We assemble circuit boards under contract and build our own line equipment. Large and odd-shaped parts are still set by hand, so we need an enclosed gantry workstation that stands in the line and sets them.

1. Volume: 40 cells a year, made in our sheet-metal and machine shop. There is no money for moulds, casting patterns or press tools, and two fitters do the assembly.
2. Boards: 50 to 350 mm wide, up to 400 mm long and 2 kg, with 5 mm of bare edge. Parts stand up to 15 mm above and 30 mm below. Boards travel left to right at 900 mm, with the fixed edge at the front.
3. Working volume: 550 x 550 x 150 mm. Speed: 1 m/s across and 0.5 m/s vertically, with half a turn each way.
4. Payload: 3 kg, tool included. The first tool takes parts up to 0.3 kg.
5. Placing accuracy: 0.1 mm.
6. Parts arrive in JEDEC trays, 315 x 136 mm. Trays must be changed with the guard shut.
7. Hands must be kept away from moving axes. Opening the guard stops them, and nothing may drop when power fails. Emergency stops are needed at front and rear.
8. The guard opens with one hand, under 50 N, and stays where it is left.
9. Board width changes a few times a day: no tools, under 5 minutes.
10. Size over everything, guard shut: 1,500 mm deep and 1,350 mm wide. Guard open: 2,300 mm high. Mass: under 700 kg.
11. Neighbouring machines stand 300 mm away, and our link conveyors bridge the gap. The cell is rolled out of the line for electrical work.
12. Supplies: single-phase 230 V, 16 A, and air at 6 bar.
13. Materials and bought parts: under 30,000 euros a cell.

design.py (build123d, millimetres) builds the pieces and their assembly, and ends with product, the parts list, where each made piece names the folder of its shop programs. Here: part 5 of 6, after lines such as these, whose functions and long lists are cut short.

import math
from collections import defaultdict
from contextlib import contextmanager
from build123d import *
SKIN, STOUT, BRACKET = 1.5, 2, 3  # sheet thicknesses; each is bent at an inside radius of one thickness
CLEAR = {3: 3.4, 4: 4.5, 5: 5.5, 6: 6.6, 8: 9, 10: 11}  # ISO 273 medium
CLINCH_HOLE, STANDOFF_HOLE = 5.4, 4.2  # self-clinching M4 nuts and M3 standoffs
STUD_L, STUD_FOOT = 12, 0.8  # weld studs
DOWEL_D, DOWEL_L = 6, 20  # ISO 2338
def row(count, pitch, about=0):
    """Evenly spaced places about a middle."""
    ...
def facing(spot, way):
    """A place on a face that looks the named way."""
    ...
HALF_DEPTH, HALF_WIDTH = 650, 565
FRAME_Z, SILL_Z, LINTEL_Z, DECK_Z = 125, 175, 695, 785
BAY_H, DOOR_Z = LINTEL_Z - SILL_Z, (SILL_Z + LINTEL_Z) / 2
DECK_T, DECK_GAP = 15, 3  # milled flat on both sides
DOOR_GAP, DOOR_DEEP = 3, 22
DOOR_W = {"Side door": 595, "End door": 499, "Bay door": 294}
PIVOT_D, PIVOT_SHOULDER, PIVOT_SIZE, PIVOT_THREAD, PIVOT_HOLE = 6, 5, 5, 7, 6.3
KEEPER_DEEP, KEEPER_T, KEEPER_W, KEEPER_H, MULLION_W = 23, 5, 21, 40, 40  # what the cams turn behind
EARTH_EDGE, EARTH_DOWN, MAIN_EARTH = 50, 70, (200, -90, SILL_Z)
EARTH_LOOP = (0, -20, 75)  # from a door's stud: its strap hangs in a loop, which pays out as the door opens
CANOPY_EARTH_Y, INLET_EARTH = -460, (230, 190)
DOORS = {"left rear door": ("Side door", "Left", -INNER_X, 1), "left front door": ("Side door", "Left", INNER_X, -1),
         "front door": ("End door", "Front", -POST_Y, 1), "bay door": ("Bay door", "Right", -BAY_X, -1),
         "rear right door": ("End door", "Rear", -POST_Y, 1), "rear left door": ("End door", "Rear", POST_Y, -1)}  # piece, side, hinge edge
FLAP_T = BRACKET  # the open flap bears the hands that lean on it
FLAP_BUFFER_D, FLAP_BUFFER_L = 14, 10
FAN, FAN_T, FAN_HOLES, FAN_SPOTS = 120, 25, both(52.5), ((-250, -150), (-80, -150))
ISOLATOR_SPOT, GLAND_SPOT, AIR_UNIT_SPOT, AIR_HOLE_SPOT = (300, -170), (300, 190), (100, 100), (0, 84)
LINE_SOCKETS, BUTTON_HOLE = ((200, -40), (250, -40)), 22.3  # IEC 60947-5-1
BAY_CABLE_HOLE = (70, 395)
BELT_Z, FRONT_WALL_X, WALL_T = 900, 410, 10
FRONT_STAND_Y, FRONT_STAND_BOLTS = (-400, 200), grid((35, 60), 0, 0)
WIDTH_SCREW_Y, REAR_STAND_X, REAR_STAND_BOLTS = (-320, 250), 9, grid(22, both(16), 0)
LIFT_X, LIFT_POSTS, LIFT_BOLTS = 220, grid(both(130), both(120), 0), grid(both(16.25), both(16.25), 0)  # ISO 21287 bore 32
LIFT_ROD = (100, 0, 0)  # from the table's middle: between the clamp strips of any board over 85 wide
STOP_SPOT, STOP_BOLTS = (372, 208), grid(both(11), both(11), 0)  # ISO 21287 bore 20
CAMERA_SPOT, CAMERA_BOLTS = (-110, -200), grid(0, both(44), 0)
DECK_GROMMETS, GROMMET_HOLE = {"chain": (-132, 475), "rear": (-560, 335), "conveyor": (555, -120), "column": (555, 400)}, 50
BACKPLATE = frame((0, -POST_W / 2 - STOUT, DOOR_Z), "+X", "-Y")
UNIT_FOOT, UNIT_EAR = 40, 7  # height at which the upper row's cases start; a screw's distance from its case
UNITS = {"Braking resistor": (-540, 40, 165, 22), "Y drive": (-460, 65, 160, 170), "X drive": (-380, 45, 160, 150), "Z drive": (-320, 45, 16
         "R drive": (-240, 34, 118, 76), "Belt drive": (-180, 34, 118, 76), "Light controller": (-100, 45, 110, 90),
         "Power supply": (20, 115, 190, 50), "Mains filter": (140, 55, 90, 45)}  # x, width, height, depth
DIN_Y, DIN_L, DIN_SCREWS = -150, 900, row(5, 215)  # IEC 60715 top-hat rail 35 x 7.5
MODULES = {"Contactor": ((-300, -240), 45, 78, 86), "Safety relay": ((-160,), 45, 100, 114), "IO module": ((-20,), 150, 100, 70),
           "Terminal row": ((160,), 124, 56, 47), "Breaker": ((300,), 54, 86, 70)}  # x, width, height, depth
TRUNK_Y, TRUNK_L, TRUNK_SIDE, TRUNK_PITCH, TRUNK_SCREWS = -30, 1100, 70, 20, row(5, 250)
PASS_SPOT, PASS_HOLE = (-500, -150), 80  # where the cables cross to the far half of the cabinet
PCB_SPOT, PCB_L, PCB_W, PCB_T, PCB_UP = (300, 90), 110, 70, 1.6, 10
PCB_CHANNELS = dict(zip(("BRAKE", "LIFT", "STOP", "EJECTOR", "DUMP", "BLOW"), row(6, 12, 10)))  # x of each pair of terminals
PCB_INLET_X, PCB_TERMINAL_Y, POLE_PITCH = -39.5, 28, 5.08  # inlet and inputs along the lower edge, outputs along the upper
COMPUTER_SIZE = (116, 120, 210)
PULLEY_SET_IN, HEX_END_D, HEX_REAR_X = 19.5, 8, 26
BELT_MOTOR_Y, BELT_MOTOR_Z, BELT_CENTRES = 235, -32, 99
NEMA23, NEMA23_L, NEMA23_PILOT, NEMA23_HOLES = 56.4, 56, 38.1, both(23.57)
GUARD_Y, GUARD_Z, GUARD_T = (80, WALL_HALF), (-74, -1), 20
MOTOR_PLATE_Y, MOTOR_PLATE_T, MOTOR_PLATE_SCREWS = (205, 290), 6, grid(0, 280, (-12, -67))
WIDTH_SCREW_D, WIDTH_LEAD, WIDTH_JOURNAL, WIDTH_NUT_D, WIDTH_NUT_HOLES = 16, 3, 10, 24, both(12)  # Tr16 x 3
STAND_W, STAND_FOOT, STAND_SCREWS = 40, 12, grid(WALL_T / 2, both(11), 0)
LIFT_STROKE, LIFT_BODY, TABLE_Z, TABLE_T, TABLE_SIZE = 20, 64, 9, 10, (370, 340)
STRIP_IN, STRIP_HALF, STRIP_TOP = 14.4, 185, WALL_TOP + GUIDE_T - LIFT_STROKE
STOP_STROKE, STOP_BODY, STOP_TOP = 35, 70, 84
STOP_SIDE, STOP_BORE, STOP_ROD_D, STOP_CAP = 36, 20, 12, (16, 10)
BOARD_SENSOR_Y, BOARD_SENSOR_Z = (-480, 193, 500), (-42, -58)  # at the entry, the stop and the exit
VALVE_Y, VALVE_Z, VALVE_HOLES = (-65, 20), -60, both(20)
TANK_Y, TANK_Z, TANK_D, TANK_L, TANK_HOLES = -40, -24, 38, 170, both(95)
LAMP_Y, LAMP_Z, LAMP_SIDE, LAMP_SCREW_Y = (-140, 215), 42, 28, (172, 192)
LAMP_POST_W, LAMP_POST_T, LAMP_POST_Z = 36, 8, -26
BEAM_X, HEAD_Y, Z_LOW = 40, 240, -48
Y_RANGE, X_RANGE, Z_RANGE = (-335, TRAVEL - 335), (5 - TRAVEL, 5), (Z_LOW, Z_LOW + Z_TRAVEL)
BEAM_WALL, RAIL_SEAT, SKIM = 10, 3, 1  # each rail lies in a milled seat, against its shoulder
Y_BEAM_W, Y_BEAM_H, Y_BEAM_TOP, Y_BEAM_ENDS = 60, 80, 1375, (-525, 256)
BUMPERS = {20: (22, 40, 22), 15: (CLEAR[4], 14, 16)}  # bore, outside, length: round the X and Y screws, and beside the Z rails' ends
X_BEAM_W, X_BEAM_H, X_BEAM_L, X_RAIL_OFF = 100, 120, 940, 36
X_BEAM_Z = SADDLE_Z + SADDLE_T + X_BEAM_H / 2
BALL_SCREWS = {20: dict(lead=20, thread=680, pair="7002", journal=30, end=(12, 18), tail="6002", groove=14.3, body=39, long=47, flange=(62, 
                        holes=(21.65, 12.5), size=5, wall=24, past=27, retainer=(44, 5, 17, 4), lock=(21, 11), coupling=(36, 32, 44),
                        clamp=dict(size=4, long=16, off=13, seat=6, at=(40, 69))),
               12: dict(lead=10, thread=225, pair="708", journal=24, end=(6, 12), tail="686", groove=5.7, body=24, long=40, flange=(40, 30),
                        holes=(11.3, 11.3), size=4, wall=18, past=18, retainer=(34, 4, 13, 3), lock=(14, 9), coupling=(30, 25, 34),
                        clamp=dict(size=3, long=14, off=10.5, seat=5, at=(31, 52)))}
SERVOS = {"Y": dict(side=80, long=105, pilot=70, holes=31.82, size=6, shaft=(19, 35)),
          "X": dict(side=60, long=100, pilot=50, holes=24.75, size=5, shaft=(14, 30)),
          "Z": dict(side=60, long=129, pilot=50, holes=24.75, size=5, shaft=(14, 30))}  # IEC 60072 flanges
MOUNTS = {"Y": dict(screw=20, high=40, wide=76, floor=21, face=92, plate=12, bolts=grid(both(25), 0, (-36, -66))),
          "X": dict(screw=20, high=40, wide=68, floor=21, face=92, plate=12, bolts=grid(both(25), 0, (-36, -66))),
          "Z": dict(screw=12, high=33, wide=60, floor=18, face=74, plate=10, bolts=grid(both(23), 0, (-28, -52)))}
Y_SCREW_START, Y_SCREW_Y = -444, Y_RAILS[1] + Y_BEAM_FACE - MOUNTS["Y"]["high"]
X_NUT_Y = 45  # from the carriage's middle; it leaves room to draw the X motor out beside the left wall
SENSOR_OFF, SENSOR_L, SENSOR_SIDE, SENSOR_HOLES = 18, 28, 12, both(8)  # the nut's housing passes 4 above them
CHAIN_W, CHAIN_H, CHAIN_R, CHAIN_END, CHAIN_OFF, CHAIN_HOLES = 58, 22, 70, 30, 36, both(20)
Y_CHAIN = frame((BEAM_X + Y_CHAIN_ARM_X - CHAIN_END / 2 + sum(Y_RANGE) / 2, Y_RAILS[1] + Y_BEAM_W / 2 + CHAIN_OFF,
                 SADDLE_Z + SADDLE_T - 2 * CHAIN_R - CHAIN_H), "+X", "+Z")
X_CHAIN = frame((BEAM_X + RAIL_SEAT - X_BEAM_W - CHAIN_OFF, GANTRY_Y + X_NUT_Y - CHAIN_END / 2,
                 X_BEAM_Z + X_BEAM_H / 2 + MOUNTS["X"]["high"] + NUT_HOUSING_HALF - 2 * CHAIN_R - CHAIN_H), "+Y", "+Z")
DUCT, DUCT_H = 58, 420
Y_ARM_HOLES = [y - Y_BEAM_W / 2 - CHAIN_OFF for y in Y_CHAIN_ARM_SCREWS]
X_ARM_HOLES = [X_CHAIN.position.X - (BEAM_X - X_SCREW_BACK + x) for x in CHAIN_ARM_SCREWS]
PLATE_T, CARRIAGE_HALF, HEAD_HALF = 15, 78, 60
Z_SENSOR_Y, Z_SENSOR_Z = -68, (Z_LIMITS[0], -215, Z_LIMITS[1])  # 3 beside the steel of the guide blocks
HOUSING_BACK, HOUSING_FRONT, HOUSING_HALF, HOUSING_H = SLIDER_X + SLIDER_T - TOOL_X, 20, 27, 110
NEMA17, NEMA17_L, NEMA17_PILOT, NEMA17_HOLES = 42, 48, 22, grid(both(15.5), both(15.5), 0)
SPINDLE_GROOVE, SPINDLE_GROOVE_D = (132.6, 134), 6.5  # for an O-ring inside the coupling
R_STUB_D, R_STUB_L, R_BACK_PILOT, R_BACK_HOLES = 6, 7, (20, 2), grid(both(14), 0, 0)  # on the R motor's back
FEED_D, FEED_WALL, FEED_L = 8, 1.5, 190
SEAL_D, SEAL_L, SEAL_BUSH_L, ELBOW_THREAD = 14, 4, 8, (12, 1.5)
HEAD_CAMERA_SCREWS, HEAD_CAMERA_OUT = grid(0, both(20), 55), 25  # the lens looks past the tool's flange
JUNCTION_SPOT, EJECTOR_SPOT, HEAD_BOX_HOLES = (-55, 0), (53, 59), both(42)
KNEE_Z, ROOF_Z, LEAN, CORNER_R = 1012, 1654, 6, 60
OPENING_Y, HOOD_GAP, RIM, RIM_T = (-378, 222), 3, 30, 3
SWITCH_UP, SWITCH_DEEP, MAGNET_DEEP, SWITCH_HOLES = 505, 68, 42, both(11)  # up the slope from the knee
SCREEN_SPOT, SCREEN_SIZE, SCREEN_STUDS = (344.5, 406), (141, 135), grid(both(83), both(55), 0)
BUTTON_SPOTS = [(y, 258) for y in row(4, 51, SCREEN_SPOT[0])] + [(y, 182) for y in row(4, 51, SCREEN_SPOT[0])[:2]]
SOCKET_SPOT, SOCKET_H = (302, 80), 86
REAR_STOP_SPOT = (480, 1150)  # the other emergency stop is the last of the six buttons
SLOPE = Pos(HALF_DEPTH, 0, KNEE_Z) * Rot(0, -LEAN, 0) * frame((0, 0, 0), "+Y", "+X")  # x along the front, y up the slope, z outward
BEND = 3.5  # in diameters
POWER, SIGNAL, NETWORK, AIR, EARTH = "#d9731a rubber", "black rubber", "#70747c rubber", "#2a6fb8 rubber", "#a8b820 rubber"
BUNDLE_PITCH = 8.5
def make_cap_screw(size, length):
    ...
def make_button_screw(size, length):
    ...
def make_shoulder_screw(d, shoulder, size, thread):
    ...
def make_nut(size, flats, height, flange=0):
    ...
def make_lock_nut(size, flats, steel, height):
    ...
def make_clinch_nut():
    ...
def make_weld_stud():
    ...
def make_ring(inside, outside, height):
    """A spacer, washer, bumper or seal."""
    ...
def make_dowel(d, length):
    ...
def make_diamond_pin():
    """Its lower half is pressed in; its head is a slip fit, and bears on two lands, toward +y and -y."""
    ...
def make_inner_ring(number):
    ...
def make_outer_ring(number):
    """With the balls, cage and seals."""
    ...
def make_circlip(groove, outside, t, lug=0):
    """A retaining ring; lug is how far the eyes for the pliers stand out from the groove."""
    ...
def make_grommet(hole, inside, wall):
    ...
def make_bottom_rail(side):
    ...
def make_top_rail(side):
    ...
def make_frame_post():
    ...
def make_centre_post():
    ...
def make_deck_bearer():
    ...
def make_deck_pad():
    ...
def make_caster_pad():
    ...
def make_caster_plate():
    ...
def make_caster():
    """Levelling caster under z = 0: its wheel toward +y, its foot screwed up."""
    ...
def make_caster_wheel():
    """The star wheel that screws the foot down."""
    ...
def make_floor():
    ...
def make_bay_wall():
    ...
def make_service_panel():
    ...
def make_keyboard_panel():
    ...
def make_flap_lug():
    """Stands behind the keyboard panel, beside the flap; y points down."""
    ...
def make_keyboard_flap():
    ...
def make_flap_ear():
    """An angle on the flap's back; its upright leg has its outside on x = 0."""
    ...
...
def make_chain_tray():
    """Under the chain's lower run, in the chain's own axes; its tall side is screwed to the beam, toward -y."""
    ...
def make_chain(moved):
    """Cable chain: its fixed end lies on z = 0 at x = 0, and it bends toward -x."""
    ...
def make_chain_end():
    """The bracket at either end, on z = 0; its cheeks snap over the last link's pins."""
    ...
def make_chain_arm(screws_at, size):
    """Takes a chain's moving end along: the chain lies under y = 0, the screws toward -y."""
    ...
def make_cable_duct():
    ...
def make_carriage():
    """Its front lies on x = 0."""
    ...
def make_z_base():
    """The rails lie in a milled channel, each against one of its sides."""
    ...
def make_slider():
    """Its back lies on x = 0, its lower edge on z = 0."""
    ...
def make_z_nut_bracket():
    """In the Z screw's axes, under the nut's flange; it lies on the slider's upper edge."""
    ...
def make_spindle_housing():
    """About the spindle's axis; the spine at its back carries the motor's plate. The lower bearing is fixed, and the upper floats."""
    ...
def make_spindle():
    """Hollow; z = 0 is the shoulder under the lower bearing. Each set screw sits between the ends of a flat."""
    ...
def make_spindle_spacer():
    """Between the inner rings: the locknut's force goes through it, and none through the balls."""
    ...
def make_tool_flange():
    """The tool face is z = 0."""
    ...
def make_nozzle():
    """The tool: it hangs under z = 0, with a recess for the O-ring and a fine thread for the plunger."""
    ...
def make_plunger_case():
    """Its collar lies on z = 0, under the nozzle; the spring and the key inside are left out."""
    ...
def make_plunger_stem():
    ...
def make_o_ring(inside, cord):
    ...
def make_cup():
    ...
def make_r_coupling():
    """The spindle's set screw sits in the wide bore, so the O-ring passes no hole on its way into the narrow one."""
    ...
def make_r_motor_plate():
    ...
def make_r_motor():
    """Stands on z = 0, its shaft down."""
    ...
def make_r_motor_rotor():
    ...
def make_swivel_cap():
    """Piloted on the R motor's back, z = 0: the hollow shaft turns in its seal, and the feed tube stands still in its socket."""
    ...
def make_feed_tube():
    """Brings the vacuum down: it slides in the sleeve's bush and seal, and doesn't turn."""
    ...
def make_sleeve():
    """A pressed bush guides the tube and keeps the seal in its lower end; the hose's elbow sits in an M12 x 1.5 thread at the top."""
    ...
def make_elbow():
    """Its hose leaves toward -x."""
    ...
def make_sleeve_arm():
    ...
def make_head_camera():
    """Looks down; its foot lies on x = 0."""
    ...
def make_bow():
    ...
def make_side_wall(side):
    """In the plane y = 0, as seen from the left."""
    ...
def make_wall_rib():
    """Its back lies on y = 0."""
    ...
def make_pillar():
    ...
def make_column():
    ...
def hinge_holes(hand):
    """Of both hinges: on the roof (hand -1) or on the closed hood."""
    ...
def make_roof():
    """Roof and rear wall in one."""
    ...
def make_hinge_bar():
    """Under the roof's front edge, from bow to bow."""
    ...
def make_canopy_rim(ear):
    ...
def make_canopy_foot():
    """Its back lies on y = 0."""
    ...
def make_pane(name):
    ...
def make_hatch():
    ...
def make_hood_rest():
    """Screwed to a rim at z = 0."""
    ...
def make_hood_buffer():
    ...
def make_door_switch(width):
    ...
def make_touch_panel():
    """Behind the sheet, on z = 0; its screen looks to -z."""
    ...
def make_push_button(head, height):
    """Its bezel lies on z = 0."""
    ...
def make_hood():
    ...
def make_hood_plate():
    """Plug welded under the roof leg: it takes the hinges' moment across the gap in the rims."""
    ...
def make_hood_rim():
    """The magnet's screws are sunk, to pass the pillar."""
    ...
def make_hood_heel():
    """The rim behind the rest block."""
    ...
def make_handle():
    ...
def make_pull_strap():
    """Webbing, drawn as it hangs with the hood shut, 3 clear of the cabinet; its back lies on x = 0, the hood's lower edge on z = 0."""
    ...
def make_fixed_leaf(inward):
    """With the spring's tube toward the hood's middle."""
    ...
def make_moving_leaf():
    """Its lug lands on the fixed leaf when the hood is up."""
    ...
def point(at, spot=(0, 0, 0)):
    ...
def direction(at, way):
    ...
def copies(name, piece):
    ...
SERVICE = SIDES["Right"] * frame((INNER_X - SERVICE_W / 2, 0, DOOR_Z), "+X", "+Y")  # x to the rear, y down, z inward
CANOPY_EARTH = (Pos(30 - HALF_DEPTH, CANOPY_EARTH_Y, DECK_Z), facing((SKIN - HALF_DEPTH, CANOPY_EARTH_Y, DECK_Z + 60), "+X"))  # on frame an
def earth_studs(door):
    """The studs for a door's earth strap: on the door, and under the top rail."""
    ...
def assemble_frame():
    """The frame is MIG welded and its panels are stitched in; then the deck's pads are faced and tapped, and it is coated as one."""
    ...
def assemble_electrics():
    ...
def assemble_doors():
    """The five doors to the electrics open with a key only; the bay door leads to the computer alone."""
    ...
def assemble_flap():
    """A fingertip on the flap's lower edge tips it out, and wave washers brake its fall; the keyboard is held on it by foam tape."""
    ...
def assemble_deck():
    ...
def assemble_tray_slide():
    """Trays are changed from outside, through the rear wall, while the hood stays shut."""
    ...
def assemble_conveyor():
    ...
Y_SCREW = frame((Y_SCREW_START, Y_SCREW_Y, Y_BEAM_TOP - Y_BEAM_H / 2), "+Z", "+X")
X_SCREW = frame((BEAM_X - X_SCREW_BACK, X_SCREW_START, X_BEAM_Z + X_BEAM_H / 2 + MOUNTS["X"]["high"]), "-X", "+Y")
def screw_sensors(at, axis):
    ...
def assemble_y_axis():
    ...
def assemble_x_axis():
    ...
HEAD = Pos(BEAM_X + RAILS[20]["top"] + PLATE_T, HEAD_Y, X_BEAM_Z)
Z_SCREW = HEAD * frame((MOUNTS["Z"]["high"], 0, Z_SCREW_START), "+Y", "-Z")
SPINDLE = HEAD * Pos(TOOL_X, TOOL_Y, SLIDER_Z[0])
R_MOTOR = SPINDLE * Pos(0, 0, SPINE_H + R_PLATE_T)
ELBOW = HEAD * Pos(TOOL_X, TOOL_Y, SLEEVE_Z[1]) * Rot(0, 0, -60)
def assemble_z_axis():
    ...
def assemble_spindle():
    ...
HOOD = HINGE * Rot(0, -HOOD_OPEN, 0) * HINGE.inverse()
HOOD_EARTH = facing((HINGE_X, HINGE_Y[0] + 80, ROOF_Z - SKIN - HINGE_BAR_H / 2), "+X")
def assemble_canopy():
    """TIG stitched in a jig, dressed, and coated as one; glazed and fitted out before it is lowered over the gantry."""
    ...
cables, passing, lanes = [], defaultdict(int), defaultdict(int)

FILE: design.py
def run(body, d, *corners):
    """A stretch of cable that is tied to one body, bent at each corner."""
    spots = [Vector(*corner) for corner in corners]
    ways = [(b - a).normalized() for a, b in zip(spots, spots[1:])]
    marks = [(spots[0], ways[0])]
    for spot, before, after in zip(spots[1:], ways, ways[1:]):
        reach = BEND * d * math.tan(math.radians(before.get_angle(after)) / 2)
        marks += [(spot - before * reach, before), (spot + after * reach, after)] if reach > 0.5 else []
    marks.append((spots[-1], ways[-1]))
    return [[body, [round(v, 2) for v in spot], [round(v, 4) for v in way]] for spot, way in marks]


def cable(d, finish, **stretches):
    """Its stretches by body, in order; between two of them it hangs free."""
    cables.append({"d": d, "finish": finish, "through": [mark for body, corners in stretches.items() for mark in run(body.replace("_", " "), d, *corners)]})


def through(hole):
    """The x and y of the next free place in a deck grommet."""
    k = passing[hole]
    passing[hole] += 1
    ring, angle = (0, 0) if k == 0 else (1, 60 * k) if k < 7 else (2, 30 * k)
    x, y, _ = Vector(*DECK_GROMMETS[hole]) + Vector(ring * BUNDLE_PITCH, 0).rotate(Axis.Z, angle)
    return x, y


def terminal(name, slot=0):
    """On the backplate: the x of a slot of the duct and the y of the unit's face toward it."""
    if name in UNITS:
        return UNITS[name][0] + slot * TRUNK_PITCH, UNIT_FOOT
    xs, _, height, _ = MODULES[name]
    return xs[0] + slot * TRUNK_PITCH, DIN_Y + height / 2


def into_duct(name, slot, z):
    """From a unit, or from a terminal of the output board (slot: "in" or "out"), to the next free lane of the duct."""
    lanes[z] += 1
    lane = TRUNK_Y + 21 - 7 * (lanes[z] % 7)
    if slot not in ("in", "out"):
        x, y = terminal(name, slot)
        return [(x, y, z), (x, lane, z)]
    x, side, level = PCB_SPOT[0] + PCB_CHANNELS.get(name, PCB_INLET_X), 1 if slot == "out" else -1, PCB_UP + PCB_T + 4
    y = PCB_SPOT[1] + side * (PCB_TERMINAL_Y + 3)
    gap = TRUNK_PITCH * round(x / TRUNK_PITCH)
    if slot == "in":
        return [(x, y, level), (x, y - 12, level), (gap, 15, z), (gap, lane, z)]
    return [(x, y, level), (x, y + 22, level), (gap, y + 22, z), (gap, lane, z)]


def wire(d, finish, z, one, other, end_z=None):
    """Between two units of the backplate."""
    start, (x, y) = into_duct(*one, z), terminal(*other)
    cable(d, finish, frame=[point(BACKPLATE, corner) for corner in start + [(x, start[-1][1], end_z or z), (x, y, end_z or z)]])


def to_far_side(name, slot, column, z):
    """From a unit along the duct and through the backplate's grommet; it ends at y = 120."""
    start, x, y = into_duct(name, slot, z), PASS_SPOT[0] + column * TRUNK_PITCH, PASS_SPOT[1] + 44 - z
    return [point(BACKPLATE, corner) for corner in start + [(x, start[-1][1], z), (x, y, z), (x, y, -142)]]


def to_front(name, slot, z, hole):
    """From a unit out of the duct's front end and up through a deck grommet; gives the corners and the place in the grommet."""
    start, (x, y) = into_duct(name, slot, z), through(hole)
    corners = [point(BACKPLATE, corner) for corner in start + [(TRUNK_L / 2 + 25, start[-1][1], z), (TRUNK_L / 2 + 25, 150, z)]]
    return corners + ([(x, y, 680)] if hole == "conveyor" else [(x, corners[-1][1], 730), (x, y, 730)]), x, y


def up_to(hole, start, z=640):
    """On from a corner in the cabinet, across to a deck grommet; gives the corners and the place in the grommet."""
    x, y = through(hole)
    return start + [(*start[-1][:2], z), (x, y, z)], x, y


def assemble_panel_wiring():
    for z, one, other in ((14, ("Breaker", 0), ("Mains filter", 1)), (14, ("Mains filter", -1), ("Power supply", 2)),
                          (22, ("Mains filter", -1), ("Contactor", -1)), (14, ("Contactor", 0), ("Contactor", 3)),
                          (22, ("Contactor", 3), ("Y drive", 1)), (14, ("Contactor", 2), ("X drive", 0)), (22, ("Contactor", 4), ("Z drive", 0)),
                          (14, ("Y drive", -1), ("Braking resistor", 0))):
        wire(5, POWER, z, one, other)
    for z, one, other in ((14, ("Power supply", 0), ("Terminal row", -3)), (14, ("Terminal row", -2), ("Safety relay", 0)),
                          (22, ("Terminal row", -1), ("IO module", 3)), (30, ("Terminal row", 0), ("Light controller", 0)),
                          (22, ("24 V", "in"), ("Safety relay", 1)), (30, ("R drive", 0), ("Terminal row", -1)),
                          (38, ("Contactor", 4), ("Belt drive", 0)), (38, ("Contactor", 1), ("R drive", 0)), (30, ("Terminal row", 1), ("Contactor", 1)),
                          (46, ("Safety relay", -1), ("Contactor", 0)), (54, ("Safety relay", -1), ("Contactor", 3)), (62, ("Safety relay", 0), ("Z drive", 0)),
                          (54, ("Z drive", -1), ("X drive", 0)), (62, ("X drive", -1), ("Y drive", 0)),
                          (54, ("Safety relay", 0), ("IO module", 0)), (30, ("Safety relay", 0), ("Belt drive", 0)), (62, ("Belt drive", 0), ("R drive", 0))):
        wire(4, SIGNAL, z, one, other)
    logic = (("Terminal row", 2), ("Belt drive", 0), ("R drive", 0), ("Z drive", -1), ("X drive", -1), ("Y drive", 0))
    for z, one, other in zip((22, 14, 22, 30, 38), logic, logic[1:]):
        wire(4, SIGNAL, z, one, other)
    wire(3, SIGNAL, 18, ("Braking resistor", 0), ("Safety relay", -1))
    for k, channel in enumerate(list(PCB_CHANNELS)[1:]):
        wire(3, SIGNAL, 14 + 8 * k, (channel, "in"), ("IO module", 2))
    wire(3, SIGNAL, 14, ("BRAKE", "in"), ("Z drive", 1))
    wire(3, SIGNAL, 54, ("BRAKE", "out"), ("Z drive", 1))
    wire(3, SIGNAL, 46, ("EJECTOR", "out"), ("Terminal row", 3), 24)
    wire(3, SIGNAL, 38, ("BLOW", "out"), ("Terminal row", 3), 16)
    for one, other in zip(("IO module", "Belt drive", "R drive", "Z drive", "X drive"), ("Belt drive", "R drive", "Z drive", "X drive", "Y drive")):
        wire(5, NETWORK, 46, (one, 0), (other, 0))
    x, y, z = MAIN_EARTH
    start = point(BACKPLATE, (x, DIN_Y - MODULES["Terminal row"][2] / 2, 20))
    cable(4, EARTH, frame=[start, (x, start[1], z + 60), (x, y, z + 30), (x, y, z + STUD_L)])
    for body, (far, near) in [(door, earth_studs(door)) for door in DOORS] + [("frame", CANOPY_EARTH[::-1])]:
        ends = [[on, point(at, (0, 0, STUD_L)), direction(at, way)] for on, at, way in (("frame", near, "+Z"), (body, far, "-Z"))]
        slack = [["frame", point(far, EARTH_LOOP), direction(near, "+Z")]] if body in DOORS else []
        cables.append({"d": 3, "finish": EARTH, "through": [ends[0], *slack, ends[1]]})
    cable(4, EARTH, frame=[point(SERVICE, (*spot, z)) for spot, z in ((GLAND_SPOT, 9), (GLAND_SPOT, 50), (INLET_EARTH, 50), (INLET_EARTH, SKIN + STUD_L))])
    for k, spot in enumerate(LINE_SOCKETS):
        start, (x, y, z) = to_far_side("IO module", 1, 0, 20 + 16 * k), point(SERVICE, (*spot, 24))
        cable(5, SIGNAL, frame=start + [(x, 120, start[-1][2]), (x, 480, start[-1][2]), (x, 480, z), (x, y, z)])

    gland, (ix, iy, iz) = point(SERVICE, (*GLAND_SPOT, -24)), point(SERVICE, (*ISOLATOR_SPOT, SKIN + 55))
    cable(10, SIGNAL, frame=[gland, (ix, 460, gland[2]), (ix, 460, iz - 15), (ix, iy, iz - 15)])
    start = to_far_side("Breaker", 1, 1, 32)
    cable(8, POWER, frame=start + [(*start[-1][:2], iz + 15), (ix, 300, iz + 15), (ix, iy, iz + 15)])
    for k, spot in enumerate(FAN_SPOTS):
        start, (x, y, z) = to_far_side("Terminal row", 1 + k, k - 1, 24), point(SERVICE, (spot[0], spot[1] + FAN / 2, 14))
        cable(3, SIGNAL, frame=start + [(x, 120, start[-1][2]), (x, y, start[-1][2]), (x, y, z)])
    start, (x, _, z) = to_far_side("DUMP", "out", 1, 48), point(SERVICE, (*AIR_HOLE_SPOT, 0))
    cable(3, SIGNAL, frame=start + [(x + 5, 120, start[-1][2]), (x + 5, 400, z), (x + 5, 600, z), (x - 58, 600, z)])

    top, (hole_y, hole_z) = SILL_Z + COMPUTER_SIZE[2], BAY_CABLE_HOLE
    for k, (d, finish, name, z) in enumerate(((5, SIGNAL, "Terminal row", 32), (5, NETWORK, "IO module", 40))):
        start, y = to_far_side(name, -2, -k, z), hole_y + 8 * k
        cable(d, finish, frame=start + [(*start[-1][:2], SILL_Z + hole_z - 6), (200, y, SILL_Z + hole_z - 6), (390, y, SILL_Z + hole_z - 6), (390, y, top)])
    cable(5, NETWORK, frame=[(400, hole_y + 8, top), (400, hole_y + 8, SILL_Z + hole_z + 4), (200, hole_y + 8, SILL_Z + hole_z + 4), (140, hole_y + 8, 730),
                             (140, CAMERA_SPOT[1], 730), (50, CAMERA_SPOT[1], 690), (CAMERA_SPOT[0] + 14.5, CAMERA_SPOT[1], 690)])
    x, _, height, depth = UNITS["Light controller"]
    start = point(BACKPLATE, (x, UNIT_FOOT + height, depth / 2))
    cable(4, SIGNAL, frame=[start, (x, start[1], 700), (x, CAMERA_SPOT[1] + 14.5, 700)])
    cable(4, SIGNAL, frame=[(470, 130, top), (470, 130, 540), (540, 130, 540)], flap=[(620, 130, 540), (HALF_DEPTH - FLAP_T - 12, 130, 540)])

def chain_run(at, moved, lane):
    """Where a cable enters a chain's fixed end, and where it leaves the moving one."""
    low, high = CHAIN_H / 2, 2 * CHAIN_R + CHAIN_H / 2
    return [point(at, (x, lane, low)) for x in (CHAIN_END, 0)], [point(at, (moved + x, lane, high)) for x in (0, CHAIN_END)]


def assemble_gantry_wiring():
    top = Y_BEAM_TOP - Y_BEAM_H / 2 + SERVOS["Y"]["side"] / 2 + 12
    for d, finish, slot, column, z, back in ((8, POWER, 1, -1, 48, 38), (6, NETWORK, 1, 0, 56, 12)):
        start, x, y = up_to("rear", to_far_side("Y drive", slot, column, z))
        plug = Y_SCREW_START - MOUNTS["Y"]["face"] - SERVOS["Y"]["long"] + back
        cable(d, finish, frame=start + [(x, y, 1000), (plug, 285, 1200), (plug, 285, top + 40), (plug, Y_SCREW_Y, top + 40), (plug, Y_SCREW_Y, top)])
    start, x, y = up_to("rear", to_far_side("IO module", -3, 0, 16))
    sensors = [point(at, (0, 0, SENSOR_SIDE / 2)) for at in screw_sensors(Y_SCREW, "Y")]
    (sx, sy, sz) = sensors[0]
    cable(4, SIGNAL, frame=start + [(x, y, 1000), (x, 295, 1200), (x, 295, top), (x, sy, top), (sx, sy, top), (sx, sy, sz + SENSOR_L / 2)])
    loop_through("frame", sensors, SENSOR_SIDE)
    start, x, y = up_to("rear", to_far_side("Safety relay", 1, 1, 56))
    stop_y, stop_z = REAR_STOP_SPOT
    cable(4, SIGNAL, frame=start + [(x, y, stop_z), (x, stop_y, stop_z), (42 - HALF_DEPTH, stop_y, stop_z)])

    hole_y, hole_z = BAY_CABLE_HOLE
    air_x, _, air_z = point(SERVICE, (*AIR_HOLE_SPOT, 0))
    sources = {"X power": (6, POWER, to_far_side("X drive", 1, -1, 56)), "X encoder": (5.5, NETWORK, to_far_side("X drive", 1, 0, 64)),
               "X sensors": (4, SIGNAL, to_far_side("IO module", -1, -1, 16)), "Z power": (6, POWER, to_far_side("Z drive", 1, -1, 64)),
               "Z encoder": (5.5, NETWORK, to_far_side("Z drive", 1, 0, 48)), "head": (6, SIGNAL, to_far_side("Terminal row", 2, 0, 28)),
               "camera": (5, NETWORK, [(400, hole_y, SILL_Z + COMPUTER_SIZE[2]), (400, hole_y, SILL_Z + hole_z + 4), (0, hole_y, SILL_Z + hole_z + 4)]),
               "air": (6, AIR, [(air_x - 44, HALF_WIDTH + 25, air_z + 3.2), (air_x - 2, HALF_WIDTH + 25, air_z + 3.2), (air_x - 2, 380, air_z + 3.2)])}
    beam_top, over = X_BEAM_Z + X_BEAM_H / 2, X_CHAIN.position.Z + 2 * CHAIN_R + CHAIN_H + 9
    x_plug = lambda back: point(X_SCREW, (SERVOS["X"]["side"] / 2 + 12, 0, back - MOUNTS["X"]["face"] - SERVOS["X"]["long"]))
    z_plug = lambda back: point(Z_SCREW, (-SERVOS["Z"]["side"] / 2 - 12, 0, back - MOUNTS["Z"]["face"] - SERVOS["Z"]["long"]))
    x_sensors = [point(at, (0, 0, SENSOR_SIDE / 2)) for at in screw_sensors(X_SCREW, "X")][::-1]
    box = lambda dx, dy: point(HEAD, (dx, JUNCTION_SPOT[0] + dy, JUNCTION_SPOT[1] + HEAD_BOX_HOLES[1] - UNIT_EAR))
    for k, ((name, (d, finish, source)), lane) in enumerate(zip(sources.items(), row(8, 6.1)[::-1])):
        start, x, y = up_to("chain", source)
        fixed, moving = chain_run(Y_CHAIN, -sum(Y_RANGE) / 2, lane)
        (_, cy, cz), (_, _, high) = fixed[0], moving[1]
        base = start + [(x, y, DECK_Z + DUCT_H + 5), (x, cy, cz), *fixed]
        rise = moving[1][0] + 24 + 4 * (k % 3)
        if name.startswith("X"):
            way = moving + [(rise, cy, high), (rise, cy, beam_top + 4), (rise, 440, beam_top + 4), (-54 + 6 * k, 360, beam_top + 4)]
            if name == "X sensors":
                sx, sy, sz = x_sensors[0]
                way = way[:-1] + [(-43, 385, sz), (-43, sy, sz), (sx - SENSOR_L / 2, sy, sz)]
            else:
                px, py, pz = x_plug(38 if k == 0 else 12)
                way += [(-54 + 6 * k, -410, beam_top + 4), (px - 32 - 8 * k, py + 40, pz), (px - 32 - 8 * k, py, pz), (px, py, pz)]
            cable(d, finish, frame=base, Y=way)
            continue
        enter, leave = chain_run(X_CHAIN, -sum(X_RANGE) / 2, 9 * (5 - k))
        ex, _, ez = enter[0]
        way = moving + [(rise, cy, high), (rise, cy, ez), (rise, 400, ez), (ex, 300, ez), *enter]
        turn, back = HEAD_Y + X_NUT_Y + 130 - 8 * k, 98 - 8 * k
        head = leave + [(ex, leave[1][1] + 12, leave[1][2]), (ex, turn - 26, over), (ex, turn, over)]
        if name == "air":
            px, py, pz = point(HEAD, (22, EJECTOR_SPOT[0], EJECTOR_SPOT[1] + HEAD_BOX_HOLES[1] - UNIT_EAR))
            head += [(px, turn, over), (px, py + 4, over), (px, py + 4, pz)]
        elif name.startswith("Z"):
            px, py, pz = z_plug(38 if k == 3 else 12)
            head += [(back, turn, over), (back, 130 - 8 * k, over), (px, 130 - 8 * k, over), (px, py - 34, pz), (px, py, pz)]
        else:
            px, py, pz = box(*((16, -12), (32, -12))[k - 5])
            head += [(back, turn, over), (back, py, over), (px, py, over), (px, py, pz)]
        cable(d, finish, frame=base, Y=way, X=head)
    loop_through("Y", x_sensors, SENSOR_SIDE)

    z_sensors = [point(HEAD, (PLATE_T + RAIL_SEAT + SENSOR_SIDE / 2, Z_SENSOR_Y, z)) for z in Z_SENSOR_Z[::-1]]
    sx, sy, sz = z_sensors[0]
    under = X_BEAM_Z + JUNCTION_SPOT[1] - HEAD_BOX_HOLES[1] + UNIT_EAR
    cable(4, SIGNAL, X=[(sx, sy, under), (sx, sy, sz + SENSOR_L / 2)])
    loop_through("X", z_sensors, SENSOR_L)
    ejector = lambda dy, dz: point(HEAD, (36, EJECTOR_SPOT[0] + dy, EJECTOR_SPOT[1] + dz))
    (bx, by, bz), (ex, ey, ez) = point(HEAD, (45, JUNCTION_SPOT[0], JUNCTION_SPOT[1] + 20)), ejector(0, -20)
    cable(3, SIGNAL, X=[(bx, by, bz), (bx + 24, by, bz), (bx + 24, ey, ez), (ex, ey, ez)])
    corner, port = point(ELBOW, (-33, 0, 12)), ejector(0, 31)[2]
    cable(6, AIR, X=[(ex, corner[1], port), (ex + 7, corner[1], port), (ex + 21, *corner[1:]), corner, point(ELBOW, (-18, 0, 12))])
    for d, finish, dx, end in ((5, SIGNAL, 36, point(R_MOTOR, (0, -NEMA17 / 2 - 8, 36))), (5, NETWORK, 40, point(SPINDLE, (HOUSING_FRONT + HEAD_CAMERA_OUT, -14.5, 105)))):
        x, y, _ = box(dx, 16 - 5 * (dx - 34))
        cable(d, finish, X=[(x, y, under), (x, y, under - 30), (x + 30, HEAD_Y - 75, under - 90), (x + 30, HEAD_Y - 75, end[2] - 40)],
              Z=[(end[0], HEAD_Y - 25, end[2] - 50), (end[0], HEAD_Y - 25, end[2]), end])


def loop_through(body, sensors, size):
    for one, other in zip(sensors, sensors[1:]):
        way = (Vector(*other) - Vector(*one)).normalized() * size / 2
        cable(4, SIGNAL, **{body: [tuple(Vector(*one) + way), tuple(Vector(*other) - way)]})


def assemble_deck_wiring():
    outside, low, rod_x = FRONT_WALL_X + WALL_T, DECK_Z + 20, LIFT_X + LIFT_ROD[0]
    air_x, _, air_z = point(SERVICE, (*AIR_HOLE_SPOT, 0))
    x, y = through("conveyor")
    # The air unit's outlet and the reservoir have push-in fittings and branches, which are left out
    tank = (outside + TANK_D / 2 + 2, TANK_Y - TANK_L / 2, BELT_Z + TANK_Z)
    cable(6, AIR, frame=[(air_x - 44, HALF_WIDTH + 25, air_z - 3.2), (air_x - 2, HALF_WIDTH + 25, air_z - 3.2), (air_x - 2, 300, air_z - 3.2),
                         (air_x - 2, 300, 700), (x, 300, 700), (x, y, 700), (x, y, low + 10), (x - 50, y - 50, tank[2]), (tank[0], y - 50, tank[2]), tank])
    port = lambda valve, dy, dz: (outside + 24, VALVE_Y[valve] + dy, BELT_Z + VALVE_Z + dz)
    for valve in range(2):
        px, py, pz = port(valve, -8, 6)
        cable(4, AIR, frame=[(tank[0] + TANK_D / 2, py, tank[2]), (px + 34, py, tank[2]), (px + 34, py, pz), (px, py, pz)])
        start, x, y = to_front(("LIFT", "STOP")[valve], "out", 46 + 8 * valve, "conveyor")
        px, py, pz = outside + 21, VALVE_Y[valve] + 36, BELT_Z + VALVE_Z
        cable(3, SIGNAL, frame=start + [(x, y, low), (x - 40, py, low), (px + 30, py, pz), (px, py, pz)])
    for dy, dz, end in ((-8, -6, 18), (8, -6, LIFT_BODY - 18)):
        (px, py, pz), (x, y), z = port(0, dy, dz), through("conveyor"), DECK_Z - DECK_T - LIFT_BODY + end
        cable(4, AIR, frame=[(px, py, pz), (px + 60, py, pz), (x, y, pz), (x, y, 700), (500, -80, 700), (420, -80, 700), (rod_x, -80, z), (rod_x, -30.5, z)])
        (px, py, pz), z, out = port(1, dy, dz), DECK_Z + (18 if dy < 0 else STOP_BODY - 18), 500 - dy
        x, y = STOP_SPOT[0], STOP_SPOT[1] + STOP_SIDE / 2 + 7
        rise = [(x, 285 - dy, low - 2)] if dy < 0 else [(x + 30, y + 14, low - 8), (x, y + 14, low - 8), (x, y + 14, z)]
        cable(4, AIR, frame=[(px, py, pz), (out, py, pz), (out, py + 60, low - 2), (out, 285 - dy if dy < 0 else y + 14, low - 2), *rise, (x, y, z)])
    start, x, y = to_front("Belt drive", 0, 54, "conveyor")
    motor = (outside + GUARD_T + MOTOR_PLATE_T + NEMA23_L, BELT_MOTOR_Y, BELT_Z + BELT_MOTOR_Z - 15)
    cable(6, SIGNAL, frame=start + [(x, y, low + 6), (x, 120, low + 6), (x, motor[1], motor[2]), motor])
    start, x, y = to_front("Light controller", 0, 62, "conveyor")
    lamp = (outside + GUARD_T + LAMP_POST_T + LAMP_SIDE / 2, LAMP_Y[0], BELT_Z + LAMP_Z)
    cable(4, SIGNAL, frame=start + [(x, y, low), (lamp[0] + 20, lamp[1] - 60, low), (lamp[0], lamp[1] - 60, lamp[2]), lamp])
    for k, at_y in enumerate(BOARD_SENSOR_Y):
        start, x, y = to_front("IO module", k, 30, "conveyor")
        sx, z, lane = FRONT_WALL_X - 8, DECK_Z + 6, FRONT_STAND_Y[1] - STAND_W / 2 - 5 if k == 1 else at_y
        rise = [(sx, lane, z), (sx, at_y, z + 24)] if k == 1 else [(sx, lane, z)]
        cable(3, SIGNAL, frame=start + [(x, y, DECK_Z + 14), (520, y + math.copysign(50, at_y), z), (520, lane, z), *rise,
                                        (sx, at_y, BELT_Z + sum(BOARD_SENSOR_Z) / 2 - 15)])
    start, x, y = to_front("IO module", 3, 38, "conveyor")
    cable(3, SIGNAL, frame=start + [(x, y, DECK_Z + 14), (526, 0, DECK_Z + 6), (526, 174, DECK_Z + 4), (STOP_SPOT[0], 174, DECK_Z + 4),
                                    (STOP_SPOT[0], STOP_SPOT[1] - STOP_SIDE / 2, DECK_Z + 4)])
    start = [point(BACKPLATE, corner) for corner in into_duct("IO module", 2, 38)]
    cable(3, SIGNAL, frame=start + [(rod_x - 20, *start[1][1:]), (rod_x - 20, start[1][1], 735), (rod_x - 20, -23.5, 735)])
    start, x, y = to_front("Safety relay", 1, 62, "conveyor")
    behind = lambda y, up, deep: point(SLOPE, (y, up, -deep))
    cable(4, SIGNAL, frame=start + [(x, y, DECK_Z + 16), (x, -410, DECK_Z + 16), (x, -410, KNEE_Z), behind(-410, SWITCH_UP, 104),
                                    behind(OPENING_Y[0] + 6, SWITCH_UP, 104), behind(OPENING_Y[0] + 6, SWITCH_UP, SWITCH_DEEP + 13)])

    for z, spot in zip((54, 38), BUTTON_SPOTS[4:]):  # reset and emergency stop
        start, x, y = to_front("Safety relay", 1, z, "column")
        cable(4, SIGNAL, frame=start + [(x, y, KNEE_Z), behind(*spot, 80), behind(*spot, 42)])
    order = BUTTON_SPOTS[3::-1]
    start, x, y = to_front("IO module", 1, 46, "column")
    cable(5, SIGNAL, frame=start + [(x, y, KNEE_Z), behind(*order[0], 80), behind(*order[0], 42)])
    for one, other in zip(order, order[1:]):
        cable(3, SIGNAL, frame=[behind(one[0] - 5, one[1], 42), behind(one[0] - 5, one[1], 60), behind(other[0] + 5, other[1], 60), behind(other[0] + 5, other[1], 42)])
    for k, (end, deep) in enumerate(((SCREEN_SPOT, SKIN + 40.8), (SOCKET_SPOT, 16))):
        x, y = through("column")
        cable(5, NETWORK, frame=[(440, 100 + 10 * k, SILL_Z + COMPUTER_SIZE[2]), (440, 100 + 10 * k, 690), (x, 100 + 10 * k, 690), (x, y, 690), (x, y, 900),
                                 behind(*end, 90), behind(*end, deep)])
    nut = HOOD * facing((*hinge_holes(1)[1][:2], ROOF_Z - 16), "-Z")
    cables.append({"d": 3, "finish": EARTH, "through": [["frame", point(HOOD_EARTH, (0, 0, 12)), direction(HOOD_EARTH, "+Z")],
                                                        ["hood", point(nut), direction(nut, "-Z")]]})


if __name__ == "__main__":
    assemble_frame()
    assemble_electrics()
    assemble_doors()
    assemble_flap()
    assemble_deck()
    assemble_conveyor()
    assemble_y_axis()
    assemble_x_axis()
    assemble_z_axis()
    assemble_spindle()
    assemble_canopy()
    assemble_tray_slide()
    assemble_panel_wiring()
    assemble_gantry_wiring()
    assemble_deck_wiring()

    assembly = Compound(children=[
        *copies("Flange nut M4", make_nut(4, 7, 4.5, 10)),  # Flange nut M4
        *copies("Lock nut M4", make_lock_nut(4, 7, 3.2, 5)),  # Lock nut M4
        *copies("Lock nut M5", make_lock_nut(5, 8, 4.7, 6.2)),  # Lock nut M5
        *copies("Clinch nut", make_clinch_nut()),  # Clinch nut
        *copies("Weld stud", make_weld_stud()),  # Weld stud
        *copies("Dowel", make_dowel(DOWEL_D, DOWEL_L)),  # Dowel
        *copies("Diamond pin", make_diamond_pin()),  # Diamond pin
        *copies("Bearing 686 outer", make_outer_ring("686")),  # Bearing 686 outer
        *copies("Bearing 686 inner", make_inner_ring("686")),  # Bearing 686 inner
        *copies("Bearing 708 outer", make_outer_ring("708")),  # Bearing 708 outer
        *copies("Bearing 708 inner", make_inner_ring("708")),  # Bearing 708 inner
        *copies("Bearing 6001 outer", make_outer_ring("6001")),  # Bearing 6001 outer
        *copies("Bearing 6001 inner", make_inner_ring("6001")),  # Bearing 6001 inner
        *copies("Bearing 6002 outer", make_outer_ring("6002")),  # Bearing 6002 outer
        *copies("Bearing 6002 inner", make_inner_ring("6002")),  # Bearing 6002 inner
        *copies("Bearing 6802 outer", make_outer_ring("6802")),  # Bearing 6802 outer
        *copies("Bearing 6802 inner", make_inner_ring("6802")),  # Bearing 6802 inner
        *copies("Bearing 6900 outer", make_outer_ring("6900")),  # Bearing 6900 outer
        *copies("Bearing 6900 inner", make_inner_ring("6900")),  # Bearing 6900 inner
        *copies("Bearing 7002 outer", make_outer_ring("7002")),  # Bearing 7002 outer
        *copies("Bearing 7002 inner", make_inner_ring("7002")),  # Bearing 7002 inner
        *copies("Circlip 15", make_circlip(14.3, 17.6, 1)),  # Circlip 15
        *copies("Left bottom rail", make_bottom_rail("Left")),  # Left bottom rail
        *copies("Left top rail", make_top_rail("Left")),  # Left top rail
        *copies("Front bottom rail", make_bottom_rail("Front")),  # Front bottom rail
        *copies("Front top rail", make_top_rail("Front")),  # Front top rail
        *copies("Right bottom rail", make_bottom_rail("Right")),  # Right bottom rail
        *copies("Right top rail", make_top_rail("Right")),  # Right top rail
        *copies("Rear bottom rail", make_bottom_rail("Rear")),  # Rear bottom rail
        *copies("Rear top rail", make_top_rail("Rear")),  # Rear top rail
        *copies("Frame post", make_frame_post()),  # Frame post
        *copies("Centre post", make_centre_post()),  # Centre post
        *copies("Mullion", make_keeper_bar(MULLION_W, BAY_H)),  # Mullion
        *copies("Lock keeper", make_keeper_bar(KEEPER_W, KEEPER_H)),  # Lock keeper
        *copies("Deck bearer", make_deck_bearer()),  # Deck bearer
        *copies("Deck pad", make_deck_pad()),  # Deck pad
        *copies("Caster pad", make_caster_pad()),  # Caster pad
        *copies("Caster plate", make_caster_plate()),  # Caster plate
        *copies("Caster", make_caster()),  # Caster
        *copies("Caster star wheel", make_caster_wheel()),  # Caster star wheel
        *copies("Floor", make_floor()),  # Floor
        *copies("Bay wall", make_bay_wall()),  # Bay wall
        *copies("Service panel", make_service_panel()),  # Service panel
        *copies("Keyboard panel", make_keyboard_panel()),  # Keyboard panel
        *copies("Flap lug", make_flap_lug()),  # Flap lug
        *copies("Keyboard flap", make_keyboard_flap()),  # Keyboard flap
        *copies("Flap ear", make_flap_ear()),  # Flap ear
        *copies("Keyboard", make_keyboard()),  # Keyboard
        *copies("Side door", make_door(DOOR_W["Side door"])),  # Side door
        *copies("End door", make_door(DOOR_W["End door"])),  # End door
        *copies("Bay door", make_door(DOOR_W["Bay door"])),  # Bay door
        *copies("Green pull", make_lock_pull()),  # Green pull
        *copies("Green lock", make_lock_barrel()),  # Green lock
        *copies("Black pull", make_lock_pull()),  # Black pull
        *copies("Black lock", make_lock_barrel()),  # Black lock
        *copies("White pull", make_pull()),  # White pull
        *copies("Lock cam", make_lock_cam()),  # Lock cam
        *copies("Catch", make_catch()),  # Catch
        *copies("Flap catch", make_catch()),  # Flap catch
        *copies("Pivot screw", make_shoulder_screw(PIVOT_D, PIVOT_SHOULDER, PIVOT_SIZE, PIVOT_THREAD)),  # Pivot screw
        *copies("Pivot washer", make_ring(PIVOT_HOLE, 12, DOOR_GAP)),  # Pivot washer
        *copies("Wave washer", make_ring(6.4, 12, 0.5)),  # Wave washer
        *copies("Flap buffer", make_ring(CLEAR[6], FLAP_BUFFER_D, FLAP_BUFFER_L)),  # Flap buffer
        *copies("Deck", make_deck()),  # Deck
        *copies("Deck grommet", make_grommet(GROMMET_HOLE, GROMMET_HOLE - 6, DECK_T)),  # Deck grommet
        *copies("Backplate", make_backplate()),  # Backplate
        *copies("Backplate grommet", make_grommet(PASS_HOLE, PASS_HOLE - 6, STOUT)),  # Backplate grommet
        *copies("Braking resistor", make_case(*UNITS["Braking resistor"][1:])),  # Braking resistor
        *copies("Y drive", make_case(*UNITS["Y drive"][1:])),  # Y drive
        *copies("X drive", make_case(*UNITS["X drive"][1:])),  # X drive
        *copies("Z drive", make_case(*UNITS["Z drive"][1:])),  # Z drive
        *copies("R drive", make_case(*UNITS["R drive"][1:])),  # R drive
        *copies("Belt drive", make_case(*UNITS["Belt drive"][1:])),  # Belt drive
        *copies("Light controller", make_case(*UNITS["Light controller"][1:])),  # Light controller
        *copies("Power supply", make_case(*UNITS["Power supply"][1:])),  # Power supply
        *copies("Mains filter", make_case(*UNITS["Mains filter"][1:])),  # Mains filter
        *copies("DIN rail", make_din_rail()),  # DIN rail
        *copies("Contactor", make_module("Contactor")),  # Contactor
        *copies("Safety relay", make_module("Safety relay")),  # Safety relay
        *copies("IO module", make_module("IO module")),  # IO module
        *copies("Terminal row", make_module("Terminal row")),  # Terminal row
        *copies("Breaker", make_module("Breaker")),  # Breaker
        *copies("Wire duct", make_wire_duct()),  # Wire duct
        *copies("Output board", make_output_board()),  # Output board
        *copies("Standoff", make_ring(3, STANDOFF_HOLE, STOUT + PCB_UP)),  # Standoff
        *copies("Computer", make_computer()),  # Computer
        *copies("Fan", make_fan()),  # Fan
        *copies("Fan guard", make_fan_guard()),  # Fan guard
        *copies("Isolator", make_isolator()),  # Isolator
        *copies("Isolator knob", make_isolator_knob()),  # Isolator knob
        *copies("Gland", make_gland()),  # Gland
        *copies("Gland nut", make_nut(20, 26, 6)),  # Gland nut
        *copies("Bay grommet", make_grommet(40, 34, SKIN)),  # Bay grommet
        *copies("Hose grommet", make_grommet(20.5, 14, SKIN)),  # Hose grommet
        *copies("Line socket", make_line_socket()),  # Line socket
        *copies("Air unit", make_air_unit()),  # Air unit
        *copies("Front wall", make_front_wall()),  # Front wall
        *copies("Rear wall", make_rear_wall()),  # Rear wall
        *copies("Width rail", make_rail("width")),  # Width rail
        *copies("Width block", make_block("width")),  # Width block
        *copies("Wall foot", make_wall_foot()),  # Wall foot
        *copies("Edge guide", make_edge_guide()),  # Edge guide
        *copies("Clamp lip", make_clamp_lip()),  # Clamp lip
        *copies("Belt rail", make_belt_rail()),  # Belt rail
        *copies("Edge belt", make_edge_belt()),  # Edge belt
        *copies("Idler", make_idler()),  # Idler
        *copies("Idler hub", make_idler_hub()),  # Idler hub
        *copies("Keeper", make_ring(4.3, 12, 1)),  # Keeper
        *copies("Drive pulley", make_drive_pulley()),  # Drive pulley
        *copies("Hexagon shaft", make_hexagon_shaft()),  # Hexagon shaft
        *copies("Motor pulley", make_toothed_pulley(HEX_END_D)),  # Motor pulley
        *copies("Link pulley", make_toothed_pulley(WIDTH_JOURNAL)),  # Link pulley
        *copies("Motor belt", make_toothed_belt(BELT_CENTRES, 9)),  # Motor belt
        *copies("Link belt", make_toothed_belt(WIDTH_SCREW_Y[1] - WIDTH_SCREW_Y[0], 6)),  # Link belt
        *copies("Tensioner", make_tensioner()),  # Tensioner
        *copies("Belt motor", make_belt_motor()),  # Belt motor
        *copies("Belt motor rotor", make_belt_motor_rotor()),  # Belt motor rotor
        *copies("Belt guard", make_belt_guard()),  # Belt guard
        *copies("Motor plate", make_motor_plate()),  # Motor plate
        *copies("Belt cover", make_belt_cover()),  # Belt cover
        *copies("Front stand", make_front_stand()),  # Front stand
        *copies("Rear stand", make_rear_stand()),  # Rear stand
        *copies("Handwheel screw", make_width_screw(31)),  # Handwheel screw
        *copies("Handwheel nut", make_width_nut()),  # Handwheel nut
        *copies("Link screw", make_width_screw(9)),  # Link screw
        *copies("Link nut", make_width_nut()),  # Link nut
        *copies("Stop collar", make_stop_collar()),  # Stop collar
        *copies("Handwheel", make_handwheel()),  # Handwheel
        *copies("Clamp strip", make_clamp_strip()),  # Clamp strip
        *copies("Strip screw", make_shoulder_screw(6, 16, 5, 9.5)),  # Strip screw
        *copies("Strip spacer", make_ring(6.1, 12, STRIP_IN - 0.2)),  # Strip spacer
        *copies("Lift table", make_lift_table()),  # Lift table
        *copies("Support pin", make_support_pin()),  # Support pin
        *copies("Lift post", make_lift_post()),  # Lift post
        *copies("Ball bush", make_ball_bush()),  # Ball bush
        *copies("Lift cylinder", make_air_cylinder(47, LIFT_BODY, 32, 12, LIFT_STROKE, LIFT_BOLTS, 6)),  # Lift cylinder
        *copies("Lift rod", make_piston_rod(32, 12, LIFT_BODY + DECK_T + TABLE_Z, 8)),  # Lift rod
        *copies("Stop cylinder", make_air_cylinder(STOP_SIDE, STOP_BODY, STOP_BORE, STOP_ROD_D, STOP_STROKE, STOP_BOLTS, 5)),  # Stop cylinder
        *copies("Stop rod", make_piston_rod(STOP_BORE, STOP_ROD_D, STOP_TOP)),  # Stop rod
        *copies("Stop cap", make_ring(STOP_ROD_D - 0.4, *STOP_CAP)),  # Stop cap
        *copies("Board sensor", make_board_sensor()),  # Board sensor
        *copies("Valve", make_valve()),  # Valve
        *copies("Air tank", make_air_tank()),  # Air tank
        *copies("Lamp bracket", make_lamp_bracket()),  # Lamp bracket
        *copies("Bar light", make_bar_light()),  # Bar light
        *copies("Part camera", make_part_camera()),  # Part camera
        *copies("Tray stand", make_tray_stand()),  # Tray stand
        *copies("Tray guide", make_tray_guide()),  # Tray guide
        *copies("Tray magnet", make_pot_magnet()),  # Tray magnet
        *copies("Tray slide", make_tray_slide()),  # Tray slide
        *copies("Tray pin", make_tray_pin()),  # Tray pin
        *copies("Parts tray", make_parts_tray()),  # Parts tray
        *copies("Workpiece", make_workpiece()),  # Workpiece
        *copies("Rail 20", make_rail(20)),  # Rail 20
        *copies("Block 20", make_block(20)),  # Block 20
        *copies("Rail 15", make_rail(15)),  # Rail 15
        *copies("Block 15", make_block(15)),  # Block 15
        *copies("Bumper 20", make_ring(*BUMPERS[20])),  # Bumper 20
        *copies("Bumper 15", make_ring(*BUMPERS[15])),  # Bumper 15
        *copies("Ball screw 20", make_ball_screw(20)),  # Ball screw 20
        *copies("Ball nut 20", make_ball_nut(20)),  # Ball nut 20
        *copies("Ball screw 12", make_ball_screw(12)),  # Ball screw 12
        *copies("Ball nut 12", make_ball_nut(12)),  # Ball nut 12
        *copies("Circlip 6", make_circlip(5.7, 8, 0.7, lug=2.7)),  # Circlip 6
        *copies("Locknut 20", make_locknut("7002", *BALL_SCREWS[20]["lock"])),  # Locknut 20
        *copies("Locknut 12", make_locknut("708", *BALL_SCREWS[12]["lock"])),  # Locknut 12
        *copies("Retainer 20", make_retainer(20)),  # Retainer 20
        *copies("Retainer 12", make_retainer(12)),  # Retainer 12
        *copies("Y drive mount", make_drive_mount("Y")),  # Y drive mount
        *copies("X drive mount", make_drive_mount("X")),  # X drive mount
        *copies("Z drive mount", make_drive_mount("Z")),  # Z drive mount
        *copies("Float housing 20", make_float_housing(20)),  # Float housing 20
        *copies("Float housing 12", make_float_housing(12)),  # Float housing 12
        *copies("Nut housing", make_nut_housing()),  # Nut housing
        *copies("Y coupling", make_coupling("Y")),  # Y coupling
        *copies("X coupling", make_coupling("X")),  # X coupling
        *copies("Z coupling", make_coupling("Z")),  # Z coupling
        *copies("Y servo", make_servo("Y", "+X")),  # Y servo
        *copies("Y servo rotor", make_servo_rotor("Y")),  # Y servo rotor
        *copies("Y servo encoder", make_servo_encoder("Y", "+X")),  # Y servo encoder
        *copies("X servo", make_servo("X", "+X")),  # X servo
        *copies("X servo rotor", make_servo_rotor("X")),  # X servo rotor
        *copies("X servo encoder", make_servo_encoder("X", "+X")),  # X servo encoder
        *copies("Z servo", make_servo("Z", "-X")),  # Z servo
        *copies("Z servo rotor", make_servo_rotor("Z")),  # Z servo rotor
        *copies("Z servo encoder", make_servo_encoder("Z", "-X")),  # Z servo encoder
        *copies("Axis sensor", make_axis_sensor()),  # Axis sensor
        *copies("Z sensor", make_axis_sensor()),  # Z sensor
        *copies("Post foot", make_post_foot()),  # Post foot
        *copies("Post tube", make_post_tube()),  # Post tube
        *copies("Post cap", make_post_cap()),  # Post cap
        *copies("Left Y beam", make_left_y_beam()),  # Left Y beam
        *copies("Right Y beam", make_right_y_beam()),  # Right Y beam
        *copies("Y beam plug", make_tube_plug(Y_BEAM_W, Y_BEAM_H, BEAM_WALL, BEAM_WALL)),  # Y beam plug
        *copies("X beam plug", make_tube_plug(X_BEAM_W, X_BEAM_H, BEAM_WALL, 4)),  # X beam plug
        *copies("Left saddle", make_saddle(1)),  # Left saddle
        *copies("Right saddle", make_saddle(-1)),  # Right saddle

        *copies("X beam", make_x_beam()),  # X beam
        *copies("Chain tray", make_chain_tray()),  # Chain tray
        *copies("Y chain", make_chain(-sum(Y_RANGE) / 2)),  # Y chain
        *copies("X chain", make_chain(-sum(X_RANGE) / 2)),  # X chain
        *copies("Chain end", make_chain_end()),  # Chain end
        *copies("Y chain arm", make_chain_arm(Y_ARM_HOLES, 5)),  # Y chain arm
        *copies("X chain arm", make_chain_arm(X_ARM_HOLES, 4)),  # X chain arm
        *copies("Cable duct", make_cable_duct()),  # Cable duct
        *copies("Carriage", make_carriage()),  # Carriage
        *copies("Z base", make_z_base()),  # Z base
        *copies("Slider", make_slider()),  # Slider
        *copies("Z nut bracket", make_z_nut_bracket()),  # Z nut bracket
        *copies("Spindle housing", make_spindle_housing()),  # Spindle housing
        *copies("Spindle", make_spindle()),  # Spindle
        *copies("Spindle spacer", make_spindle_spacer()),  # Spindle spacer
        *copies("Spindle locknut", make_locknut("6001", 19, 8)),  # Spindle locknut
        *copies("Tool flange", make_tool_flange()),  # Tool flange
        *copies("Nozzle", make_nozzle()),  # Nozzle
        *copies("Plunger case", make_plunger_case()),  # Plunger case
        *copies("Plunger stem", make_plunger_stem()),  # Plunger stem
        *copies("Tool dowel", make_dowel(4, 12)),  # Tool dowel
        *copies("Tool seal", make_o_ring(6, 1.5)),  # Tool seal
        *copies("Spindle seal", make_o_ring(SPINDLE_GROOVE_D, 1)),  # Spindle seal
        *copies("Cup", make_cup()),  # Cup
        *copies("R coupling", make_r_coupling()),  # R coupling
        *copies("R motor plate", make_r_motor_plate()),  # R motor plate
        *copies("R motor", make_r_motor()),  # R motor
        *copies("R motor rotor", make_r_motor_rotor()),  # R motor rotor
        *copies("Swivel cap", make_swivel_cap()),  # Swivel cap
        *copies("Swivel seal", make_ring(R_STUB_D - 0.6, SEAL_D, SEAL_L)),  # Swivel seal
        *copies("Feed tube", make_feed_tube()),  # Feed tube
        *copies("Sleeve", make_sleeve()),  # Sleeve
        *copies("Sleeve seal", make_ring(FEED_D - 0.8, SEAL_D, SEAL_L)),  # Sleeve seal
        *copies("Seal bush", make_ring(FEED_D + 0.06, SEAL_D + 0.04, SEAL_BUSH_L)),  # Seal bush
        *copies("Elbow", make_elbow()),  # Elbow
        *copies("Sleeve arm", make_sleeve_arm()),  # Sleeve arm
        *copies("Head camera", make_head_camera()),  # Head camera
        *copies("Junction box", make_case(40, 2 * HEAD_BOX_HOLES[1] - 14, 45)),  # Junction box
        *copies("Ejector", make_case(30, 2 * HEAD_BOX_HOLES[1] - 14, 36)),  # Ejector
        *copies("Bow", make_bow()),  # Bow
        *copies("Left wall", make_side_wall("Left")),  # Left wall
        *copies("Right wall", make_side_wall("Right")),  # Right wall
        *copies("Wall rib", make_wall_rib()),  # Wall rib
        *copies("Pillar", make_pillar()),  # Pillar
        *copies("Column", make_column()),  # Column
        *copies("Roof", make_roof()),  # Roof
        *copies("Hinge bar", make_hinge_bar()),  # Hinge bar
        *copies("Pillar rim", make_canopy_rim(SWITCH_DEEP)),  # Pillar rim
        *copies("Column rim", make_canopy_rim(0)),  # Column rim
        *copies("Canopy foot", make_canopy_foot()),  # Canopy foot
        *copies("Left pane", make_pane("Left")),  # Left pane
        *copies("Right pane", make_pane("Right")),  # Right pane
        *copies("Hood pane", make_pane("Hood")),  # Hood pane
        *copies("Hatch", make_hatch()),  # Hatch
        *copies("Weld nut", make_nut(5, 8, 5, 15.5)),  # Weld nut
        *copies("Hood rest", make_hood_rest()),  # Hood rest
        *copies("Hood buffer", make_hood_buffer()),  # Hood buffer
        *copies("Hood switch", make_door_switch(26)),  # Hood switch
        *copies("Switch magnet", make_door_switch(16)),  # Switch magnet
        *copies("Touch panel", make_touch_panel()),  # Touch panel
        *copies("Push button", make_push_button(22, 12)),  # Push button
        *copies("Stop button", make_push_button(30, 20)),  # Stop button
        *copies("Button nut", make_nut(22, 27, 6)),  # Button nut
        *copies("Service socket", make_pull(SOCKET_H)),  # Service socket
        *copies("Hood", make_hood()),  # Hood
        *copies("Hood plate", make_hood_plate()),  # Hood plate
        *copies("Hood rim", make_hood_rim()),  # Hood rim
        *copies("Hood heel", make_hood_heel()),  # Hood heel
        *copies("Pull strap", make_pull_strap()),  # Pull strap
        *copies("Handle", make_handle()),  # Handle
        *copies("Left fixed leaf", make_fixed_leaf("+Y")),  # Left fixed leaf
        *copies("Right fixed leaf", make_fixed_leaf("-Y")),  # Right fixed leaf
        *copies("Moving leaf", make_moving_leaf()),  # Moving leaf
        *copies("Button screw M3x6", make_button_screw(3, 6)),  # Button screw M3x6
        *copies("Button screw M3x20", make_button_screw(3, 20)),  # Button screw M3x20
        *copies("Button screw M4x6", make_button_screw(4, 6)),  # Button screw M4x6
        *copies("Button screw M4x8", make_button_screw(4, 8)),  # Button screw M4x8
        *copies("Button screw M4x10", make_button_screw(4, 10)),  # Button screw M4x10
        *copies("Button screw M4x12", make_button_screw(4, 12)),  # Button screw M4x12
        *copies("Button screw M4x16", make_button_screw(4, 16)),  # Button screw M4x16
        *copies("Button screw M4x35", make_button_screw(4, 35)),  # Button screw M4x35
        *copies("Button screw M5x10", make_button_screw(5, 10)),  # Button screw M5x10
        *copies("Button screw M5x12", make_button_screw(5, 12)),  # Button screw M5x12
        *copies("Button screw M5x16", make_button_screw(5, 16)),  # Button screw M5x16
        *copies("Button screw M5x20", make_button_screw(5, 20)),  # Button screw M5x20
        *copies("Button screw M6x12", make_button_screw(6, 12)),  # Button screw M6x12
        *copies("Button screw M8x16", make_button_screw(8, 16)),  # Button screw M8x16
        *copies("Cap screw M3x10", make_cap_screw(3, 10)),  # Cap screw M3x10
        *copies("Cap screw M3x14", make_cap_screw(3, 14)),  # Cap screw M3x14
        *copies("Cap screw M3x16", make_cap_screw(3, 16)),  # Cap screw M3x16
        *copies("Cap screw M4x8", make_cap_screw(4, 8)),  # Cap screw M4x8
        *copies("Cap screw M4x10", make_cap_screw(4, 10)),  # Cap screw M4x10
        *copies("Cap screw M4x12", make_cap_screw(4, 12)),  # Cap screw M4x12
        *copies("Cap screw M4x16", make_cap_screw(4, 16)),  # Cap screw M4x16
        *copies("Cap screw M4x20", make_cap_screw(4, 20)),  # Cap screw M4x20
        *copies("Cap screw M4x25", make_cap_screw(4, 25)),  # Cap screw M4x25
        *copies("Cap screw M4x35", make_cap_screw(4, 35)),  # Cap screw M4x35
        *copies("Cap screw M5x10", make_cap_screw(5, 10)),  # Cap screw M5x10
        *copies("Cap screw M5x12", make_cap_screw(5, 12)),  # Cap screw M5x12
        *copies("Cap screw M5x16", make_cap_screw(5, 16)),  # Cap screw M5x16
        *copies("Cap screw M5x20", make_cap_screw(5, 20)),  # Cap screw M5x20
        *copies("Cap screw M5x25", make_cap_screw(5, 25)),  # Cap screw M5x25
        *copies("Cap screw M5x35", make_cap_screw(5, 35)),  # Cap screw M5x35
        *copies("Cap screw M5x40", make_cap_screw(5, 40)),  # Cap screw M5x40
        *copies("Cap screw M5x50", make_cap_screw(5, 50)),  # Cap screw M5x50
        *copies("Cap screw M6x16", make_cap_screw(6, 16)),  # Cap screw M6x16
        *copies("Cap screw M6x20", make_cap_screw(6, 20)),  # Cap screw M6x20
        *copies("Cap screw M6x25", make_cap_screw(6, 25)),  # Cap screw M6x25
        *copies("Cap screw M6x30", make_cap_screw(6, 30)),  # Cap screw M6x30
        *copies("Cap screw M8x20", make_cap_screw(8, 20)),  # Cap screw M8x20
